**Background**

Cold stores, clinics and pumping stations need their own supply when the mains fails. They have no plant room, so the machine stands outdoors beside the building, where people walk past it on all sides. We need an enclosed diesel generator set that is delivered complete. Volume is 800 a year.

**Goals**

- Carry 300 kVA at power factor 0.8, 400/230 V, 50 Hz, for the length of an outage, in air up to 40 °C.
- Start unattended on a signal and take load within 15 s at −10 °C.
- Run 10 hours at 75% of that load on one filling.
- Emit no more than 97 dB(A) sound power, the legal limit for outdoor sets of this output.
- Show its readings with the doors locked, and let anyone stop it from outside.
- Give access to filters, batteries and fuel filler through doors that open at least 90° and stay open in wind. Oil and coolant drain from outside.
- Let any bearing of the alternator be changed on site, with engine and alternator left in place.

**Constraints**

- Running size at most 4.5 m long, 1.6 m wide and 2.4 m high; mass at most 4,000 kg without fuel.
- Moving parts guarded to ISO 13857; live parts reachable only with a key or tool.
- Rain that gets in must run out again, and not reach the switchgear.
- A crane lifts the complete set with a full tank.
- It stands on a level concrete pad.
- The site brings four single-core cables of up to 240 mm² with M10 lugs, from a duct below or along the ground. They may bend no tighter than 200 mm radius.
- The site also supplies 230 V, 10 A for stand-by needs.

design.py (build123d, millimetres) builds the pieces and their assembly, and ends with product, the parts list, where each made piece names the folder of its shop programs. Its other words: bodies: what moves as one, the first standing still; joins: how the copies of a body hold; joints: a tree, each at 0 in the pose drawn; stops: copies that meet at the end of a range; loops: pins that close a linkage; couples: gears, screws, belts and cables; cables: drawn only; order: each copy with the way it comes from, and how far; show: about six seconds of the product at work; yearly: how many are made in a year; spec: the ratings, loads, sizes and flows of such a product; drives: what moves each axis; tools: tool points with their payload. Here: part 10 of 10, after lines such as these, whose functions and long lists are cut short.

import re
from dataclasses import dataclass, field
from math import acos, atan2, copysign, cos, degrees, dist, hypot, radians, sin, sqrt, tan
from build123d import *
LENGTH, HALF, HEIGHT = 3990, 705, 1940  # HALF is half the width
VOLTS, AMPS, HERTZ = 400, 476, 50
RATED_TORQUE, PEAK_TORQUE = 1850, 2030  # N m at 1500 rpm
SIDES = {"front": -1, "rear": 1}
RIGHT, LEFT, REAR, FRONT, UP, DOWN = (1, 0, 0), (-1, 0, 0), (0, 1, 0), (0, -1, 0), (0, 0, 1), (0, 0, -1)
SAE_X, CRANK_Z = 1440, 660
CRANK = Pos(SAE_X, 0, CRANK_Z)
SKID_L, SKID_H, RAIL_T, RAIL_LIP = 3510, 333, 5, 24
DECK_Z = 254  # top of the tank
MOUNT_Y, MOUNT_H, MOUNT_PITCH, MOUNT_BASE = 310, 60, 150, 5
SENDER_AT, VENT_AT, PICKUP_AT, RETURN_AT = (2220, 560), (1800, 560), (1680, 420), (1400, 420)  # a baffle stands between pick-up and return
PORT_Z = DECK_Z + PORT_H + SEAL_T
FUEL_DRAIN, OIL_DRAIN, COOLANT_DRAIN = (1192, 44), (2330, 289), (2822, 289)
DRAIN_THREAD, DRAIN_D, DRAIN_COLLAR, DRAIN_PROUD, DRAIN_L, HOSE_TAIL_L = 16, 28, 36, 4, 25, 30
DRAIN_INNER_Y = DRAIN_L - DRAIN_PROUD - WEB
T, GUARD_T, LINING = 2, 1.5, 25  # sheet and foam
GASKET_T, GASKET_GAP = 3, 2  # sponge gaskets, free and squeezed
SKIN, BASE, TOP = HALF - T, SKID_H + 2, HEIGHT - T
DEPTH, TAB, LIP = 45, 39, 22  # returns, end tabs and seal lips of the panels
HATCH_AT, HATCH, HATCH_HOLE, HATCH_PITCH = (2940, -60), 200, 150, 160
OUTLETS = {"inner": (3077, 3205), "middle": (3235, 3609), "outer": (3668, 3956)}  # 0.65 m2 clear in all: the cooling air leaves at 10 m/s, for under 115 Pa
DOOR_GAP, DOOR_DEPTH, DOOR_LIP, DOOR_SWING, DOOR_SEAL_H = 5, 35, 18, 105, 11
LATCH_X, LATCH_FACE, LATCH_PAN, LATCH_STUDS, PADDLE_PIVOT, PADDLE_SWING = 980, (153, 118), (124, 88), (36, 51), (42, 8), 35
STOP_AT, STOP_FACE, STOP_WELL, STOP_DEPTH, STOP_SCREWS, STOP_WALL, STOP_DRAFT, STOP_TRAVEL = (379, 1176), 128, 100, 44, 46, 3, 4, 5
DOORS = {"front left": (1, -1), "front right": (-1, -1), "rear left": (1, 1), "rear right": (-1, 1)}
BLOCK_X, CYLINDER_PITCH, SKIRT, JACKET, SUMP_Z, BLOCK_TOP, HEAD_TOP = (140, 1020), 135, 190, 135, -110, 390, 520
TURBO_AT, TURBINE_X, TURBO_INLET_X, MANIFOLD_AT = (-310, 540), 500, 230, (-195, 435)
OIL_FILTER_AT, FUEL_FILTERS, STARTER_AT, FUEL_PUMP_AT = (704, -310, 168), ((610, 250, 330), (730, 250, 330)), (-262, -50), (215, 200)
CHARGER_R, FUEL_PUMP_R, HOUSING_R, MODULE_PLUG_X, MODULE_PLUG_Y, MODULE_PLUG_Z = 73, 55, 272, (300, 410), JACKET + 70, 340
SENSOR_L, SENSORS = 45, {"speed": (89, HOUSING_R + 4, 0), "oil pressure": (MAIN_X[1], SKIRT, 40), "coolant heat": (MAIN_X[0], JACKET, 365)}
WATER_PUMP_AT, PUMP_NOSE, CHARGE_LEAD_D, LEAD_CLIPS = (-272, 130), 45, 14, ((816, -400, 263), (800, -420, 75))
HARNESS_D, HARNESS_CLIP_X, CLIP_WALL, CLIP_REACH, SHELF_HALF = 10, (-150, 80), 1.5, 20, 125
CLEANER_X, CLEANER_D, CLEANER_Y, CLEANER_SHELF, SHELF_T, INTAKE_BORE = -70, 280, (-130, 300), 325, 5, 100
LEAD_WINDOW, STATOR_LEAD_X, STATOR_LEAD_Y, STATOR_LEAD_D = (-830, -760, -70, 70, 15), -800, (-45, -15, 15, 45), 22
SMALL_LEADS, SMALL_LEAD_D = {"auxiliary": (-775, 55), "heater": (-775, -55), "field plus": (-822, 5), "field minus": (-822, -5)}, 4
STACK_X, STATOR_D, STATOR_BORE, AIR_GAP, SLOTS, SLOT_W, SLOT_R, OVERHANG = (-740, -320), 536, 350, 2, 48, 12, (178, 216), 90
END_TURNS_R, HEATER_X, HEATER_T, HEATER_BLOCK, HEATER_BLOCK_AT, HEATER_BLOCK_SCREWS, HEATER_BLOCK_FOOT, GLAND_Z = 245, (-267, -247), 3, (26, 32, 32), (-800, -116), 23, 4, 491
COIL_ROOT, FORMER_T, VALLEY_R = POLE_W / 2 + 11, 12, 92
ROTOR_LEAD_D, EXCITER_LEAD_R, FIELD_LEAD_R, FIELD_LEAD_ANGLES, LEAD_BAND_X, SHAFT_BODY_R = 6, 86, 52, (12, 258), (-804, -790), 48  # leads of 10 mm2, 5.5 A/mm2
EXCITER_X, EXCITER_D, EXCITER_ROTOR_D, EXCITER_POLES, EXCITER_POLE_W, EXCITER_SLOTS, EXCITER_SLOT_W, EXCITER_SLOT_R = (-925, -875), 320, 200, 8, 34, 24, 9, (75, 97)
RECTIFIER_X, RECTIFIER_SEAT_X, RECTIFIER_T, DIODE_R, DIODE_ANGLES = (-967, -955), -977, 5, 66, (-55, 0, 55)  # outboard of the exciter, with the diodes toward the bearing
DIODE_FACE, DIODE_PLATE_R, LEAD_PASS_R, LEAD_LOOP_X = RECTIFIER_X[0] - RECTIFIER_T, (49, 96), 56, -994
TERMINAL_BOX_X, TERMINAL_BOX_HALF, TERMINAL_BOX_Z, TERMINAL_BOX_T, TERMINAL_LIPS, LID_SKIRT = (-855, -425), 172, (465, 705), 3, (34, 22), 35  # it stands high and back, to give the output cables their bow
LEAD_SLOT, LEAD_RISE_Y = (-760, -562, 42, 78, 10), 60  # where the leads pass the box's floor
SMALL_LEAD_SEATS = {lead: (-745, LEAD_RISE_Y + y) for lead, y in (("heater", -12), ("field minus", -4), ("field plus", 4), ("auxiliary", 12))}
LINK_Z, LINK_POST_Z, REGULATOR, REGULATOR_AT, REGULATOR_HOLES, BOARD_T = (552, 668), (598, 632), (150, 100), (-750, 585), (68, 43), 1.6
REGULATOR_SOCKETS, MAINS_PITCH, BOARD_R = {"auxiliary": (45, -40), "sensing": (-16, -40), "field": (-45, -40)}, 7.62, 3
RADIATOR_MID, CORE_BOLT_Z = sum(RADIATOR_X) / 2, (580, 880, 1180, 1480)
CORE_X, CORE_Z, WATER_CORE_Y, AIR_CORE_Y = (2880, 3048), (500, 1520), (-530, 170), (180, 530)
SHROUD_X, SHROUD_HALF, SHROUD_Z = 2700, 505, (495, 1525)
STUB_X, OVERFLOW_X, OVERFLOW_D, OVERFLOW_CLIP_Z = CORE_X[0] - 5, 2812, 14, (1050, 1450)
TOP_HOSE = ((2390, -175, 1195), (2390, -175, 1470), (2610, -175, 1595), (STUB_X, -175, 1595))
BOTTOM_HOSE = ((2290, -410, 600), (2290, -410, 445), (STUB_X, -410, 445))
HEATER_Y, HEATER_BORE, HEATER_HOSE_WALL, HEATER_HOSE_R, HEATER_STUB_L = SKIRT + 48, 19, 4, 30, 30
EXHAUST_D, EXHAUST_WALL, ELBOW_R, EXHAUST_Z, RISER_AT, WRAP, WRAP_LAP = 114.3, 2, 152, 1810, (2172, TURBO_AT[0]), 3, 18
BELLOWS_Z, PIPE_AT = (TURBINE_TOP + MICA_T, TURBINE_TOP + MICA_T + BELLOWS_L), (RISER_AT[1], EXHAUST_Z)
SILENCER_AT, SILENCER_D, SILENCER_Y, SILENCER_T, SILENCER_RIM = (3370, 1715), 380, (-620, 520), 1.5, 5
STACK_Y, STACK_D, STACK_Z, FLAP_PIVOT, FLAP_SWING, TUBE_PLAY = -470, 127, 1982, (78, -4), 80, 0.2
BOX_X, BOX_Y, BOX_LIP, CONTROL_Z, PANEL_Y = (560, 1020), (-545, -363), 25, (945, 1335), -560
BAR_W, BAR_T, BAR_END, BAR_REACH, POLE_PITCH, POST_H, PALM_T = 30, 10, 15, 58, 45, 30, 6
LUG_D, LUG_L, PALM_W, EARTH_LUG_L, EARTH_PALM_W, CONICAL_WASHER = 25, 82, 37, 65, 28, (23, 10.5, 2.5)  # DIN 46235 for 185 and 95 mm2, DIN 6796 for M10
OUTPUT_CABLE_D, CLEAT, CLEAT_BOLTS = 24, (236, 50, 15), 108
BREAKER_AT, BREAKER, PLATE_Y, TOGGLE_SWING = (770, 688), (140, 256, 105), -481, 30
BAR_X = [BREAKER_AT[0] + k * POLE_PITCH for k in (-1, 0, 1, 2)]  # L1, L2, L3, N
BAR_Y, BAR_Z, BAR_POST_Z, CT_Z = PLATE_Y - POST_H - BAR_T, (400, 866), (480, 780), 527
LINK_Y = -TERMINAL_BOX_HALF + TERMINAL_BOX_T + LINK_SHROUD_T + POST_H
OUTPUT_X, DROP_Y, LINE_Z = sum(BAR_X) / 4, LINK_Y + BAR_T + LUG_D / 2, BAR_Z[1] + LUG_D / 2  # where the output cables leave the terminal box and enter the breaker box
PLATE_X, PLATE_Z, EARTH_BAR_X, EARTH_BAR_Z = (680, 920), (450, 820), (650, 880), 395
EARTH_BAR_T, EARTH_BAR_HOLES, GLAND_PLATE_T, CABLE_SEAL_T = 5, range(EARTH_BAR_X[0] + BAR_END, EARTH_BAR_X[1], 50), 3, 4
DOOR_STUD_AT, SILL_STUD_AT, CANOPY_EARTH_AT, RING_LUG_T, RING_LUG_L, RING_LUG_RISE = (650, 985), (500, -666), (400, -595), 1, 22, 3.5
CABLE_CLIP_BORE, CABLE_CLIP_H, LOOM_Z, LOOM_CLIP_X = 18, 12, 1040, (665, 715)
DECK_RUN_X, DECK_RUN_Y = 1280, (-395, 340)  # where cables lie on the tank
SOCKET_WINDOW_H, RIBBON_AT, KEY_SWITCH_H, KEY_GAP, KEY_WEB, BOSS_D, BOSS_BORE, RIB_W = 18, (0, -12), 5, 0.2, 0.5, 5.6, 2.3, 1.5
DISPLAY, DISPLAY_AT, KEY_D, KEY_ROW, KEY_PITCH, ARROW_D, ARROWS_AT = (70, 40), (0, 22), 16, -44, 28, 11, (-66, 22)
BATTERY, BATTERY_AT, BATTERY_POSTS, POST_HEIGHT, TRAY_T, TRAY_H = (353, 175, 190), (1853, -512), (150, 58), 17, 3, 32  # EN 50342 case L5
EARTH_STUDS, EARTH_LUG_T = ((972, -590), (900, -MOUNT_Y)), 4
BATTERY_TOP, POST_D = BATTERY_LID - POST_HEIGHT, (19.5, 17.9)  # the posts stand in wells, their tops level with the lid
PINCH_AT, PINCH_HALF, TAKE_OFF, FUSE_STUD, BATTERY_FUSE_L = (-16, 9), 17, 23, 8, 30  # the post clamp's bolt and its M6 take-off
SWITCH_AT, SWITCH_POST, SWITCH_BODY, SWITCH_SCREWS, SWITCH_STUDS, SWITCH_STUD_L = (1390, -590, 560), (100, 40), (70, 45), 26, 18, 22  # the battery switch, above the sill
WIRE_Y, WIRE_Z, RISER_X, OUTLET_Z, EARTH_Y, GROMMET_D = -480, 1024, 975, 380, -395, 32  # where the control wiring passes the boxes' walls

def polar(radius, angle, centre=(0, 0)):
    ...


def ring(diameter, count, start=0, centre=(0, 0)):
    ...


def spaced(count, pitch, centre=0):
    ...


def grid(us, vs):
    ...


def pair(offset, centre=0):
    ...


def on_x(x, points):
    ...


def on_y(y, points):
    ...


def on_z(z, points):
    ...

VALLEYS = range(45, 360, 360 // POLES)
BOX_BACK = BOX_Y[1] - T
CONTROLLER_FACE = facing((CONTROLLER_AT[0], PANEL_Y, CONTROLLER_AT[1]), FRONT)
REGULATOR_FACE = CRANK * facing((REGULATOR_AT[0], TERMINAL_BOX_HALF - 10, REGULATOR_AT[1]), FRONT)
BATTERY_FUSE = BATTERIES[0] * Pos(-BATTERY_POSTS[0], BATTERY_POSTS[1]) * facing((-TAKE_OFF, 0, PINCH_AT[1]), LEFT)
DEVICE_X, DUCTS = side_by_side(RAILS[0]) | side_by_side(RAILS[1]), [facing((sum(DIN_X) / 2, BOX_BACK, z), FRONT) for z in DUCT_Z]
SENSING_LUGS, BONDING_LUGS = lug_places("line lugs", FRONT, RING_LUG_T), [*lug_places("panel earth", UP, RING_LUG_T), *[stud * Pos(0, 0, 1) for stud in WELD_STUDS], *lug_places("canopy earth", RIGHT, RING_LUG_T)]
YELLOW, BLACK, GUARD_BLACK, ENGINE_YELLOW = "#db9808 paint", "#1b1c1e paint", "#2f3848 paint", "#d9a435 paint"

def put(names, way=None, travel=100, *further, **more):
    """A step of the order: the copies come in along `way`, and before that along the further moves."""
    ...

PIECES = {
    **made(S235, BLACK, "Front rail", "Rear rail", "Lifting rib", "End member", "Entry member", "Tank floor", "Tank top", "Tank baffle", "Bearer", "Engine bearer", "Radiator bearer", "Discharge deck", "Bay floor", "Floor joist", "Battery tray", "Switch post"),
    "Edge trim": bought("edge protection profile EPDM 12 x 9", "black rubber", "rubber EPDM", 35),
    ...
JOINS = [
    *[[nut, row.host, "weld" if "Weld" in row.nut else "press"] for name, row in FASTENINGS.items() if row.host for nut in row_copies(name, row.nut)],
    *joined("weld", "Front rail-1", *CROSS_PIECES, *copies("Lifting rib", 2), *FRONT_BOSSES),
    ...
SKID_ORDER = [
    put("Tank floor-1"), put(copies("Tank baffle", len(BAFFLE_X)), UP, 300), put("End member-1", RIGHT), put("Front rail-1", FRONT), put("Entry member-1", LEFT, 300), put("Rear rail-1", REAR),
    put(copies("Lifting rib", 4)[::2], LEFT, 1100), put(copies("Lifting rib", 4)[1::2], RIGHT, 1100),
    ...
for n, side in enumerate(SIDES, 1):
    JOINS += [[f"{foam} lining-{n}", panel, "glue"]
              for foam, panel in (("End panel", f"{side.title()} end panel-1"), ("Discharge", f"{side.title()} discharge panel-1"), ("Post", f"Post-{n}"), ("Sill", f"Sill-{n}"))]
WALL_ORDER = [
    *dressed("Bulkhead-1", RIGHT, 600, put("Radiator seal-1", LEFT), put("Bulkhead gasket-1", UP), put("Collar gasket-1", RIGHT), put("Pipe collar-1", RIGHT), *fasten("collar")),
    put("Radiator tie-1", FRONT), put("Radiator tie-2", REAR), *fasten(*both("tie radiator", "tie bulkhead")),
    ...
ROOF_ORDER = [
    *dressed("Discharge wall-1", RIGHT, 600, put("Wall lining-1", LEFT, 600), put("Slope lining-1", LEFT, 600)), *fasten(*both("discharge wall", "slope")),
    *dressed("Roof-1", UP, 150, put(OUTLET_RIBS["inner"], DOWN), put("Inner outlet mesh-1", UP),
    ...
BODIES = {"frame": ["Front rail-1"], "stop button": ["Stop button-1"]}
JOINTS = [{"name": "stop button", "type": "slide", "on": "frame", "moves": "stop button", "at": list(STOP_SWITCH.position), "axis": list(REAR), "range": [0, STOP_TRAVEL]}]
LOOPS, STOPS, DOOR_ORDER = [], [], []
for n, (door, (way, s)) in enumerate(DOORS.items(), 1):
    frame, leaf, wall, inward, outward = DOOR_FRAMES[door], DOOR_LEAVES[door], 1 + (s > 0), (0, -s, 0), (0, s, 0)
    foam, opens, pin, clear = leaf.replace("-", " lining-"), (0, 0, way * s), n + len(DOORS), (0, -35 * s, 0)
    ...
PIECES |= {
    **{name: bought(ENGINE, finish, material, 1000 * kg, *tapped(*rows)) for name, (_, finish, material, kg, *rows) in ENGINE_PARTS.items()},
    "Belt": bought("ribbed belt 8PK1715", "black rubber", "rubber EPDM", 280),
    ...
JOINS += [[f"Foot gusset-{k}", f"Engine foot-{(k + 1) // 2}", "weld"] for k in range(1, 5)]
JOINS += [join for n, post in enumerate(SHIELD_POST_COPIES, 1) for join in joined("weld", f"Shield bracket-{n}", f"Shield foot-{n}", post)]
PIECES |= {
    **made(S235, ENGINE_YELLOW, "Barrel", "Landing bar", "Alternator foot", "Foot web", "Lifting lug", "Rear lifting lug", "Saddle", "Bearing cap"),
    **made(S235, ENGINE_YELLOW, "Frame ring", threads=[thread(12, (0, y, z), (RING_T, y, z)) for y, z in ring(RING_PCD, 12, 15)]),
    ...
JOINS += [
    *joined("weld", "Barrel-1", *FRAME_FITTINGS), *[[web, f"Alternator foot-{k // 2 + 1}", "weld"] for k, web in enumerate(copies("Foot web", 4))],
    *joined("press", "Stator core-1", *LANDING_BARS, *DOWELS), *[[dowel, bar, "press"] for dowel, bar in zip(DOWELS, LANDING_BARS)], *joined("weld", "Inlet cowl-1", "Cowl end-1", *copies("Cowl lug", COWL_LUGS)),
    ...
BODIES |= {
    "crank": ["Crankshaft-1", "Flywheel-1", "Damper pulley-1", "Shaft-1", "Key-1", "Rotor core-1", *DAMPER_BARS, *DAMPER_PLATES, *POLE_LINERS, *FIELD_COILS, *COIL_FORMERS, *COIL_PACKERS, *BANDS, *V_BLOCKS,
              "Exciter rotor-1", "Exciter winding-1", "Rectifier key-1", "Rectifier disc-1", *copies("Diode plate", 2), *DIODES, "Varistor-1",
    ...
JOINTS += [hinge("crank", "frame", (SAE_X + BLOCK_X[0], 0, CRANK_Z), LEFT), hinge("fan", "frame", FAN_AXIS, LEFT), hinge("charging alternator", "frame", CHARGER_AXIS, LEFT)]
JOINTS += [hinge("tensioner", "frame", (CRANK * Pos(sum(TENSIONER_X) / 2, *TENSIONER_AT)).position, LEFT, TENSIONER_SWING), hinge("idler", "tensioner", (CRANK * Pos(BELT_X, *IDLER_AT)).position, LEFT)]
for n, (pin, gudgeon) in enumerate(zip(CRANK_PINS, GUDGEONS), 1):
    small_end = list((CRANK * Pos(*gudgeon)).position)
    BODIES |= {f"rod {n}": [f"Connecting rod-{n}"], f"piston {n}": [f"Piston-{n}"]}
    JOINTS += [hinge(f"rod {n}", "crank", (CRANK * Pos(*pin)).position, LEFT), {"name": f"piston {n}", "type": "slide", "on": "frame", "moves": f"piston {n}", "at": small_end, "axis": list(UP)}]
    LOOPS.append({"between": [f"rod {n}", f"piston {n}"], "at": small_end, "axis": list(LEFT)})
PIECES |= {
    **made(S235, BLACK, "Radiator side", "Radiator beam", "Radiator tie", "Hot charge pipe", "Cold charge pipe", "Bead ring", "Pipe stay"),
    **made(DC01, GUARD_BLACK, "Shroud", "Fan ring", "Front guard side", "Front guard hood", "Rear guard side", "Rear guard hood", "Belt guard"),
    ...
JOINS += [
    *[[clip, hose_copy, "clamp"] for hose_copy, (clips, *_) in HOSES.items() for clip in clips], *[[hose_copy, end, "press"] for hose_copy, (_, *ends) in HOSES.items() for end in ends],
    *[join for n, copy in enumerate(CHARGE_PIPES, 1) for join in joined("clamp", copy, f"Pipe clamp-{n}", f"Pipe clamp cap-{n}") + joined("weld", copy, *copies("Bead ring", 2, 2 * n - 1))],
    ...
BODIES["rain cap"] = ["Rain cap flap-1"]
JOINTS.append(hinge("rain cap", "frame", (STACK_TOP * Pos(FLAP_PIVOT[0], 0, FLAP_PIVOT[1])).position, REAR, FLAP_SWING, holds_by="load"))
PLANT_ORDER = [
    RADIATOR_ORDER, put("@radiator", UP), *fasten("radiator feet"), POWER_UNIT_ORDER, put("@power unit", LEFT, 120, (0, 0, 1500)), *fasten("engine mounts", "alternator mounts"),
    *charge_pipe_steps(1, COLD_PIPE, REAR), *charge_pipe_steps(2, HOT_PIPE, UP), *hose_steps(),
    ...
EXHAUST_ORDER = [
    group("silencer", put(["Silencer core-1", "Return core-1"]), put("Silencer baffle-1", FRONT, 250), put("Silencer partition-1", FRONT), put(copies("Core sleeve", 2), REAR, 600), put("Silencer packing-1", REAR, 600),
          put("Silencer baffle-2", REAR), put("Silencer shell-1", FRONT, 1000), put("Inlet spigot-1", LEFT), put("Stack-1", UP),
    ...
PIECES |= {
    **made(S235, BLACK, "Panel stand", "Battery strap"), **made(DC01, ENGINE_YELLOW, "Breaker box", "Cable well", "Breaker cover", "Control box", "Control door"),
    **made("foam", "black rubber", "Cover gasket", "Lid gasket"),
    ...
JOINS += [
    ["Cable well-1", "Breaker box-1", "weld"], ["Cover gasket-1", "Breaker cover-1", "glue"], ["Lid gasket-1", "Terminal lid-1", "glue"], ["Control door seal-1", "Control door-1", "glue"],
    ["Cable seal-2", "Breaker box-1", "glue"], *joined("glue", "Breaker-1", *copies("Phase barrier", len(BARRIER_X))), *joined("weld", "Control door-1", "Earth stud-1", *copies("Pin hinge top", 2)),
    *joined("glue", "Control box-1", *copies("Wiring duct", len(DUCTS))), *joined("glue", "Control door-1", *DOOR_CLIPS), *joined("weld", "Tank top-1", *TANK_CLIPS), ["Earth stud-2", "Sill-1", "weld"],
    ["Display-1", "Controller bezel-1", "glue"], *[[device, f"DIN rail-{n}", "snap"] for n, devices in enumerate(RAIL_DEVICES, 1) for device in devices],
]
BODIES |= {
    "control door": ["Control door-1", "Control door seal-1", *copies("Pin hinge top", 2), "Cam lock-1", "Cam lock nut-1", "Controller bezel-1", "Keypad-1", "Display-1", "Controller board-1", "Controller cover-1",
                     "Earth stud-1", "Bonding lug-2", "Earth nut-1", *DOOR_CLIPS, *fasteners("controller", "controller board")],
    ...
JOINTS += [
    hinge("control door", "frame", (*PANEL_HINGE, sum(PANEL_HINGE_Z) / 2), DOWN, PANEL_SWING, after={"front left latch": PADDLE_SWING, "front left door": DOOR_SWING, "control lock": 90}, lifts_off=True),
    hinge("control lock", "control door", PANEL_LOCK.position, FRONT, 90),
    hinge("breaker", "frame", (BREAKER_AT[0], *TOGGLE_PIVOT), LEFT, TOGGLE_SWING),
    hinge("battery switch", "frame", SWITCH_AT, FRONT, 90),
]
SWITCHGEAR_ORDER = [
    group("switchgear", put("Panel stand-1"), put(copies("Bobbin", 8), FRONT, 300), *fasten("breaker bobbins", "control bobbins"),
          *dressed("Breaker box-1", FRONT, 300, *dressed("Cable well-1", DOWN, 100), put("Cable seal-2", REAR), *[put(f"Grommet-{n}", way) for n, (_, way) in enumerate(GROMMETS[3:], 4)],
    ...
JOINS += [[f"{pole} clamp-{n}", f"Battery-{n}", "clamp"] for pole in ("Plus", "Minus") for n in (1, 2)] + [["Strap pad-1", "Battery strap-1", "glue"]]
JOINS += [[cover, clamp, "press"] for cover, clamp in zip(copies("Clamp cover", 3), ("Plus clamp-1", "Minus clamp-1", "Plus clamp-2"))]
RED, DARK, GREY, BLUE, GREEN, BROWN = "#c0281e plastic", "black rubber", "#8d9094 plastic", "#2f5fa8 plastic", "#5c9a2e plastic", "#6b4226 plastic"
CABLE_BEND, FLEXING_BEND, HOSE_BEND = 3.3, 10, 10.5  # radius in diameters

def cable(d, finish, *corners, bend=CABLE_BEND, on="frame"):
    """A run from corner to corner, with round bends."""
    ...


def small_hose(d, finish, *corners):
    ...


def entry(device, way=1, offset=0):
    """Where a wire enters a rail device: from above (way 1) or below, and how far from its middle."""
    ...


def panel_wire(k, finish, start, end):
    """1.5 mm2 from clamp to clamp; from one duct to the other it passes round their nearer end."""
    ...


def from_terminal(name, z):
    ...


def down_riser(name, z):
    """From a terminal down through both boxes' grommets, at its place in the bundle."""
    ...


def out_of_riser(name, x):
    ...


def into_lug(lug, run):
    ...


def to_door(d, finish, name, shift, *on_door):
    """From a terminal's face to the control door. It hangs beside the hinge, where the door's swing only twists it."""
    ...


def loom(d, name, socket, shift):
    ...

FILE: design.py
def along_shelf(name, s):
    """Out of the control box, over the alternator and through the clips on that side of the air cleaner's shelf."""
    y, x = WIRE_Y + s * (HARNESS_D + 1) / 2, 1130 - 55 * s
    clipped = on_z(CRANK_Z + CLEANER_SHELF, grid((x, SAE_X + HARNESS_CLIP_X[1] + 35), [s * (SHELF_HALF + CLIP_WALL + HARNESS_D / 2)]))
    return *from_terminal(name, WIRE_Z), *on_z(WIRE_Z, ((DEVICE_X[name] + 40, y), (x, y))), *clipped


def into_module(plug, x, z=0, run=40):
    return [(CRANK * Pos(MODULE_PLUG_X[plug] + x, MODULE_PLUG_Y + y, MODULE_PLUG_Z + z)).position for y in (run, 0)]


def on_deck(rise, *corners):
    return on_z(DECK_Z + CABLE_CLIP_H + rise, corners)


def from_battery_switch(stud, reach):
    x, y, z = SWITCH_AT
    return on_x(x, grid((y + TRAY_T + SWITCH_BODY[1] + SWITCH_STUD_L, reach), [z + stud]))


def from_regulator(socket, offset=0):
    return [(REGULATOR_FACE * Pos(offset, 0) * Pos(*REGULATOR_SOCKETS[socket], z)).position for z in (BOARD_T, 50)]


def on_rotor(angle, *corners):
    return cable(ROTOR_LEAD_D, RED, *[(SAE_X + x, *polar(r, angle, (0, CRANK_Z))) for x, r in corners], bend=3, on="crank")


def coil_link(d, x, radius, angle, reach, on="frame"):
    """Joins two neighbouring coils across the gap at that angle."""
    return cable(d, RED, *on_x(SAE_X + x, [polar(radius, a, (0, CRANK_Z)) for a in pair(reach, angle)]), on=on)


def through_seal(lead, top, low):
    """Down through the terminal box's floor, across the saddle and in by the barrel's window."""
    corners = [(SMALL_LEAD_SEATS, top), (SMALL_LEAD_SEATS, TERMINAL_BOX_Z[0] - 20), (SMALL_LEADS, TERMINAL_BOX_Z[0] - 60), (SMALL_LEADS, low)]
    return [(CRANK * Pos(*places[lead], z)).position for places, z in corners]


RISER = dict(zip(("level", "battery -", "battery +", "CT 1", "CT 2", "CT 3", "trip -", "L1", "L2", "L3", "N", "earth"), ring(19, 12, 0, (RISER_X, WIRE_Y)))) | {"heater L": (RISER_X, WIRE_Y)}
LANES = spaced(7, 3)
TERMINAL_Y, LEAD_X, LEAD_Z = BOX_BACK - 22, SAE_X + STATOR_LEAD_X, CRANK_Z + LINK_Z[1] + 13
CLAMP_X, CLAMP_Y, CLAMP_Z = [x for middle in pair(BATTERY[0] / 2, BATTERY_AT[0]) for x in pair(BATTERY_POSTS[0], middle)], BATTERY_AT[1] + BATTERY_POSTS[1], BATTERY_TOP + 9
CLAMP_ENDS = [(x, CLAMP_Y + 42, CLAMP_Z) for x in CLAMP_X]
SOLENOID, EARTH_RISE = (STARTER_AT[0] - 25, CRANK_Z + STARTER_AT[1] + 78), 9.25
HEATER_TERMINAL_X = pair(HEATER_BLOCK[0] / 2, SAE_X + HEATER_BLOCK_AT[0])
PANEL_WIRES = [
    (RED, entry("battery +"), entry("control breaker", -1)), (RED, entry("battery +"), entry("engine breaker", -1)), (RED, entry("control breaker"), entry("control")),
    *[wire for use in ("fuel", "start") for wire in ((RED, entry("stop"), entry(f"{use} relay", -1, -8)), (GREY, entry(f"{use} relay", -1, 8), entry(f"{use} coil")), (RED, entry(f"{use} relay", 1, -8), entry(use)))],
    (DARK, entry("charger", -1, -35), entry("battery -")), (RED, entry("charger", -1, -25), entry("battery +")),
    (BROWN, entry("mains L"), entry("isolator", -1, -9)), (BLUE, entry("mains N"), entry("isolator", -1, 9)), (BROWN, entry("mains breaker", -1), entry("heater L")), (BLUE, entry("isolator", 1, 9), entry("heater N")),
    (BROWN, entry("heater L"), entry("charger", -1, 25)), (BLUE, entry("heater N"), entry("charger", -1, 35)), (BROWN, entry("isolator", 1, -9), entry("mains breaker")),
    *[(RED, entry("engine breaker"), entry(f"{use} relay", 1, 8)) for use in ("fuel", "start")],
]
CABLES = [
    # Output and earth
    *[cable(STATOR_LEAD_D, DARK, (LEAD_X, y, CRANK_Z + sqrt(END_TURNS_R ** 2 - y ** 2)), (LEAD_X, y, 995), *on_y(LEAD_RISE_Y, grid([x], (1070, LEAD_Z))), (x, LINK_Y + BAR_REACH - BAR_END + LUG_L, LEAD_Z))
      for x, y in zip(BAR_X, STATOR_LEAD_Y[::-1])],
    *[cable(OUTPUT_CABLE_D, DARK, (x, DROP_Y, CRANK_Z + LINK_Z[0] + BAR_END - LUG_L), (x, DROP_Y, LINE_Z), (x, BAR_Y + BAR_REACH - BAR_END + LUG_L, LINE_Z), bend=FLEXING_BEND) for x in BAR_X],
    cable(14, GREEN, (EARTH_BAR_HOLES[-1] + EARTH_LUG_L, BOX_BACK - EARTH_BAR_T - EARTH_RISE, EARTH_BAR_Z), (RISER_X, EARTH_Y, EARTH_BAR_Z),
          *on_z(DECK_Z + EARTH_RISE, ((RISER_X, EARTH_Y), (EARTH_STUDS[0][0], EARTH_STUDS[0][1] + EARTH_LUG_L)))),
    cable(14, GREEN, (EARTH_STUDS[1][0] + EARTH_LUG_L, -MOUNT_Y, DECK_Z + EARTH_RISE), (1060 - EARTH_RISE, -MOUNT_Y, DECK_Z + EARTH_RISE), (1060 - EARTH_RISE, -MOUNT_Y, 425 - EARTH_LUG_L)),
    # Excitation
    *[cable(3, BLUE, *from_regulator("sensing", pin), *on_z(CRANK_Z + sum(LINK_POST_Z) / 2, ((675 + pin, 10 + pin), (x, LINK_Y + 90), (x, LINK_Y + BAR_T)))) for x, pin in zip(BAR_X[2:], pair(MAINS_PITCH / 2))],
    cable(SMALL_LEAD_D, GREY, *from_regulator("auxiliary"), *through_seal("auxiliary", 510, 231)),
    *[cable(SMALL_LEAD_D, GREY, *from_regulator("field", pin), *through_seal(lead, 515 + pin, 256), (592, SMALL_LEADS[lead][1], 906), *[(x, *polar(125, angle, (0, CRANK_Z))) for x in (606, 590)])
      for lead, pin, angle in zip(("field minus", "field plus"), pair(-MAINS_PITCH / 2), (90, 45))],
    *[coil_link(3, EXCITER_X[1], 130, 90 + 360 * (k + 0.5) / EXCITER_POLES, 5.5) for k in range(EXCITER_POLES - 1)],
    *[on_rotor(plate + angle, (EXCITER_X[0] - 22, EXCITER_LEAD_R), (LEAD_LOOP_X, EXCITER_LEAD_R), (LEAD_LOOP_X, DIODE_R + 2)) for plate in (0, 180) for angle in DIODE_ANGLES],
    *[on_rotor(angle, (RECTIFIER_X[0], LEAD_PASS_R), (EXCITER_X[1] + 8, LEAD_PASS_R), (EXCITER_X[1] + 25, FIELD_LEAD_R), (LEAD_BAND_X[1] + 12, FIELD_LEAD_R), (STACK_X[0] - 20, COIL_ROOT + 8)) for angle in FIELD_LEAD_ANGLES],
    *[coil_link(ROTOR_LEAD_D, STACK_X[0] + LIP, 150, angle, 5.7, "crank") for angle in VALLEYS[:-1]],
    *[cable(1, "zinc steel", *on_z(CRANK_Z + DIODE_R, [(SAE_X + RECTIFIER_X[0] - x, s * y) for x, y in ((7, 6), (7, 12), (RECTIFIER_T, 16))]), on="crank") for s in SIDES.values()],
    # Heater tape
    cable(6, DARK, *from_terminal("heater N", WIRE_Z + 12), (800, WIRE_Y, WIRE_Z + 12), *on_z(WIRE_Z + 4, ((620, WIRE_Y), (490, WIRE_Y))), *on_z(CRANK_Z + GLAND_Z, grid((490, HEATER_TERMINAL_X[0]), HEATER_BLOCK_AT[1:]))),

    cable(SMALL_LEAD_D, DARK, *on_z(CRANK_Z + GLAND_Z, ((HEATER_TERMINAL_X[1], HEATER_BLOCK_AT[1]), (675, HEATER_BLOCK_AT[1]))), *through_seal("heater", GLAND_Z, 272),
          *on_y(SMALL_LEADS["heater"][1], ((1140, CRANK_Z + 272), (SAE_X + sum(HEATER_X) / 2, CRANK_Z + 242)))),
    # Battery
    cable(14, RED, CLAMP_ENDS[0], (CLAMP_X[0], -355, CLAMP_Z), *from_battery_switch(-SWITCH_STUDS, -355)[::-1]),
    cable(14, RED, *from_battery_switch(SWITCH_STUDS, -400), (1783, -400, SOLENOID[1]), (1783, SOLENOID[0] - 6, SOLENOID[1])),
    cable(14, DARK, CLAMP_ENDS[1], *on_z(CLAMP_Z, grid(pair(72, BATTERY_AT[0]), [-290])), CLAMP_ENDS[2]),
    cable(14, DARK, CLAMP_ENDS[3], *on_y(STARTER_AT[0], ((CLAMP_X[3], CLAMP_Z), (1990, CLAMP_Z), (1960, 610), (1890, 610)))),
    cable(CHARGE_LEAD_D, RED, (2326, -360, 1010), *[(CRANK * Pos(Vector(LEAD_CLIPS[0]) * (1 - share) + Vector(LEAD_CLIPS[1]) * share)).position for share in (-0.45, 1.4)],
          (2170, -425, 590), (1900, -400, 590), (1850, *SOLENOID), (1792, *SOLENOID)),
    # Down the riser: sensing, transformers, earth, trip cable, battery wires, sender, heater
    *[cable(3, BLUE, *down_riser(phase, 900 - 5 * k), *on_y(BAR_Y - 34, grid((PLATE_X[1], x), [900 - 5 * k])), *into_lug(lug, 20)) for k, (phase, x, lug) in enumerate(zip(("L1", "L2", "L3", "N"), BAR_X, SENSING_LUGS))],
    *[cable(4, GREY, *down_riser(f"CT {n}", z), (930, BAR_Y - 44, z), (x, BAR_Y - 44, z), (x, BAR_Y - 22, z)) for n, (x, z) in enumerate(zip(BAR_X, spaced(3, 12, CT_Z)), 1)],
    cable(5, GREEN, *down_riser("earth", EARTH_BAR_Z + RING_LUG_L + 20), *into_lug(BONDING_LUGS[0], 20)),
    cable(4, GREY, *down_riser("trip -", BREAKER_AT[1]), *on_z(BREAKER_AT[1], ((930, BAR_Y - 44), (BREAKER_AT[0] + BREAKER[0] / 2, BAR_Y - 44)))),
    cable(5, GREEN, *into_lug(BONDING_LUGS[2], 40)[::-1], *into_lug(BONDING_LUGS[3], 40)),
    cable(4, RED, *out_of_riser("battery +", 1350), *[(BATTERY_FUSE * Pos(0, 0, BATTERY_FUSE_L + z)).position for z in (50, 0)]),
    cable(4, DARK, *out_of_riser("battery -", 1320), *on_deck(-7, *grid((1420, 2260), DECK_RUN_Y[:1])), *on_z(CLAMP_Z, grid((2260, CLAMP_X[3] + PINCH_HALF), [CLAMP_Y + PINCH_AT[0]]))),
    cable(4, GREY, *out_of_riser("level", DECK_RUN_X), *on_deck(1, *grid([DECK_RUN_X], DECK_RUN_Y), (SENDER_AT[0], DECK_RUN_Y[1])), (SENDER_AT[0], SENDER_AT[1] - 20, DECK_Z + 36)),
    cable(8, DARK, *out_of_riser("heater L", DECK_RUN_X), *on_deck(-5, *grid([DECK_RUN_X], DECK_RUN_Y), (1860, DECK_RUN_Y[1])), (1860, HEATER_Y, CRANK_Z), (1915, HEATER_Y, CRANK_Z)),
    # Stop cable, engine harness, start cable, sensor and injector leads
    cable(6, GREY, *from_terminal("stop", WIRE_Z - 4), *on_y(WIRE_Y, ((620, WIRE_Z - 4), (STOP_AT[0], WIRE_Z - 4), STOP_AT)), (STOP_AT[0], STOP_DEPTH + 55 - SKIN - GASKET_GAP, STOP_AT[1])),
    cable(HARNESS_D, DARK, *along_shelf("fuel", 1), (1640, MODULE_PLUG_Y + 80, 960), *into_module(1, 0, run=80)),
    cable(HARNESS_D, DARK, *along_shelf("start", -1), *[(1700, SOLENOID[0], SOLENOID[1] + z) for z in (110, 32)]),
    *[cable(4, DARK, *[(CRANK * Pos(x, y + SENSOR_L + run, z)).position for run in (0, 40)], *into_module(0, *pin)) for (x, y, z), pin in zip(SENSORS.values(), ((-20, -10), (20, -10), (-20, 10)))],
    cable(6, DARK, *on_x(SAE_X + MODULE_PLUG_X[0] + 20, grid((108, MODULE_PLUG_Y + 25), [CRANK_Z + HEAD_TOP + 50])), *into_module(0, 20, 10, 25)),
    # Control box: wires on the rails, the door's looms and earth, the display's ribbon
    *[panel_wire(k, *wire) for k, wire in enumerate(PANEL_WIRES)],
    loom(8, "control", "engine", (2, 3, 3)), loom(5, "CT common", "current", (-5, -4, 3)), loom(5, "N", "voltage", (2, -3, -4)),
    to_door(5, GREEN, "door earth", (-14, 12, -8), (605, PANEL_Y + GUARD_T + 1 + RING_LUG_RISE, LOOM_Z), *into_lug(BONDING_LUGS[1], 23)),
    *[cable(1, "#c8862a plastic", *[(CONTROLLER_FACE * Pos(x, y, z)).position for y, z in ((RIBBON_AT[1], 0.5), (RIBBON_AT[1] + 5, 0.5), (DISPLAY_AT[1] - DISPLAY[1] / 2, KEY_SWITCH_H))], on="control door") for x in pair(4.5)],
    # Coolant: vent, overflow, drain
    small_hose(8, DARK, *on_y(TOP_HOSE[0][1], ((2328, 1240), (2340, 1510), (2600, 1642), (CORE_X[0], 1642)))),
    small_hose(OVERFLOW_D - 1, DARK, (RADIATOR_MID - 8, HATCH_AT[1] - 25, 1702), *on_y(-SHROUD_HALF - OVERFLOW_D / 2 - 1.5, grid([OVERFLOW_X], (1702, SKID_H)))),
    small_hose(12, DARK, (RADIATOR_MID - 5, HATCH_AT[1] - 10, 372), (COOLANT_DRAIN[0], -290, 315), (COOLANT_DRAIN[0], DRAIN_INNER_Y + HOSE_TAIL_L, COOLANT_DRAIN[1])),
    # Oil: turbocharger feed and return, sump drain
    small_hose(8, ENGINE_YELLOW, *on_y(TURBO_AT[0], ((2144, 938), (2144, 1030))), (1855, -345, 1030), (1855, -325, 1165)),
    small_hose(14, ENGINE_YELLOW, *on_x(1878, ((TURBO_AT[0], 1162), (TURBO_AT[0], 900), (-SKIRT, 740)))),
    small_hose(15, DARK, (2220, -185, 322), (2220, -260, 322), *[(OIL_DRAIN[0], y, OIL_DRAIN[1]) for y in (-420, DRAIN_INNER_Y + HOSE_TAIL_L)]),
    # Fuel: pickup to filters, to pump, to head, back to tank
    small_hose(12, DARK, (*PICKUP_AT, PORT_Z + 40), (*PICKUP_AT, 700), (1860, 240, 1007), (2000, 240, 1007)),
    small_hose(10, DARK, *on_y(FUEL_PUMP_AT[0], ((2220, 1007), (2310, 1007), (2345, 950)))),
    small_hose(6, "zinc steel", *on_y(FUEL_PUMP_AT[0], ((2400, 950), (2400, 1000), (2435, 1110))), (2435, JACKET, 1110)),
    small_hose(10, DARK, (1603, JACKET, 1110), (*RETURN_AT, 1110), (*RETURN_AT, PORT_Z + 40)),
]

product = {
    "name": "Enclosed diesel generator set 330 kVA",
    "yearly": 800,
    "pieces": PIECES, "bodies": BODIES, "joins": JOINS, "joints": JOINTS, "loops": LOOPS, "stops": STOPS, "cables": CABLES,
    "couples": [{"follows": "fan", "drive": "crank", "between": ["Fan pulley-1", "Damper pulley-1"], "belt": "Belt-1"},
                {"follows": "charging alternator", "drive": "crank", "between": ["Charging pulley-1", "Damper pulley-1"], "belt": "Belt-1"},
                {"follows": "idler", "drive": "crank", "between": ["Idler pulley-1", "Damper pulley-1"], "belt": "Belt-1", "crossed": True}],
    "drives": [{"joint": "crank", "by": ["Engine block-1", "Crankshaft-1"], "rated": RATED_TORQUE, "peak": PEAK_TORQUE, "speed": 9000, "brake": False}],
    "order": [*SKID_ORDER, *PLANT_ORDER, *SWITCHGEAR_ORDER, *WALL_ORDER, *EXHAUST_ORDER, *DOOR_ORDER, *ROOF_ORDER, put(["Rain cap collar-1", "Rain cap flap-1"], UP)],
    "show": [
        {"move": {f"{door} latch": PADDLE_SWING for door in DOORS}, "seconds": 0.4},
        {"move": {f"{door} door": DOOR_SWING for door in DOORS}, "seconds": 1.6},
        {"move": {"crank": 360, "rain cap": FLAP_SWING, **{f"{door} latch": 0 for door in DOORS}}, "seconds": 1.2},
        {"move": {"crank": 1440, "breaker": TOGGLE_SWING}, "seconds": 2.8, "steady": True},
    ],
    "spec": {
        "size": [LENGTH, 2 * HALF, None],
        "grams": 3533000,  # with oil and coolant, tank empty
        "volts": VOLTS, "amps": AMPS, "hz": HERTZ, "ka": 4, "watts_lost": 19000, "cooling": "forced air; engine by radiator", "ip": "IP23",
        "mates": [["Flywheel housing-1", "SAE housing 1"], ["Adaptor-1", "SAE adaptor 1"], ["Flywheel-1", "SAE flywheel 14"], ["Coupling disc-3", "SAE disc 14"], ["Load bar-1", "bar end 30"], ["Spreader bar-1", "bar end 30"], ["Cable lug-9", "lug M10"],
                  ["Current transformer-1", "CT window 30"], ["DIN rail-1", "DIN rail"], ["Miniature breaker-1", "DIN foot"], ["Stop recess-1", "22 mm hole"], ["Stop switch-1", "22 mm device"],
                  ["Battery-1", "battery post +"], ["Plus clamp-1", "post clamp +", [CLAMP_X[0], CLAMP_Y, BATTERY_TOP + 2], list(DOWN)]],
        "loads": [{"joint": "crank", "newton_metres": PEAK_TORQUE}, {"on": "Roof-1", "newtons": 1000, "way": list(DOWN), "at": [HATCH_AT[0] - 300, HATCH_AT[1], TOP]},  # 10% overload; a man at the hatch
                  {"on": "Middle outlet rib-6", "newtons": 1000, "way": list(DOWN), "at": [sum(OUTLETS["middle"]) / 2, 0, TOP]}],  # and on the middle outlet
        "hot": {"Coolant heater-1": 60, "Heater tape-1": 60},
        "flows": [{"of": "coolant", "bar": 1, "in": list(Vector(TOP_HOSE[0]) + Vector(UP) * 80), "out": list(Vector(BOTTOM_HOSE[-1]) + Vector(LEFT) * 400)},
                  {"of": "exhaust gas", "bar": 0.1, "in": [*RISER_AT, BELLOWS_Z[0] + 30], "out": [SILENCER_AT[0], STACK_Y, STACK_Z - 30], "open": {"rain cap": FLAP_SWING}, "bore": 100}],
        "swap": {"pull": list(UP), "grip": "Battery-1", "release": "Battery strap-1", "live": False, "tools": True},
    },
}
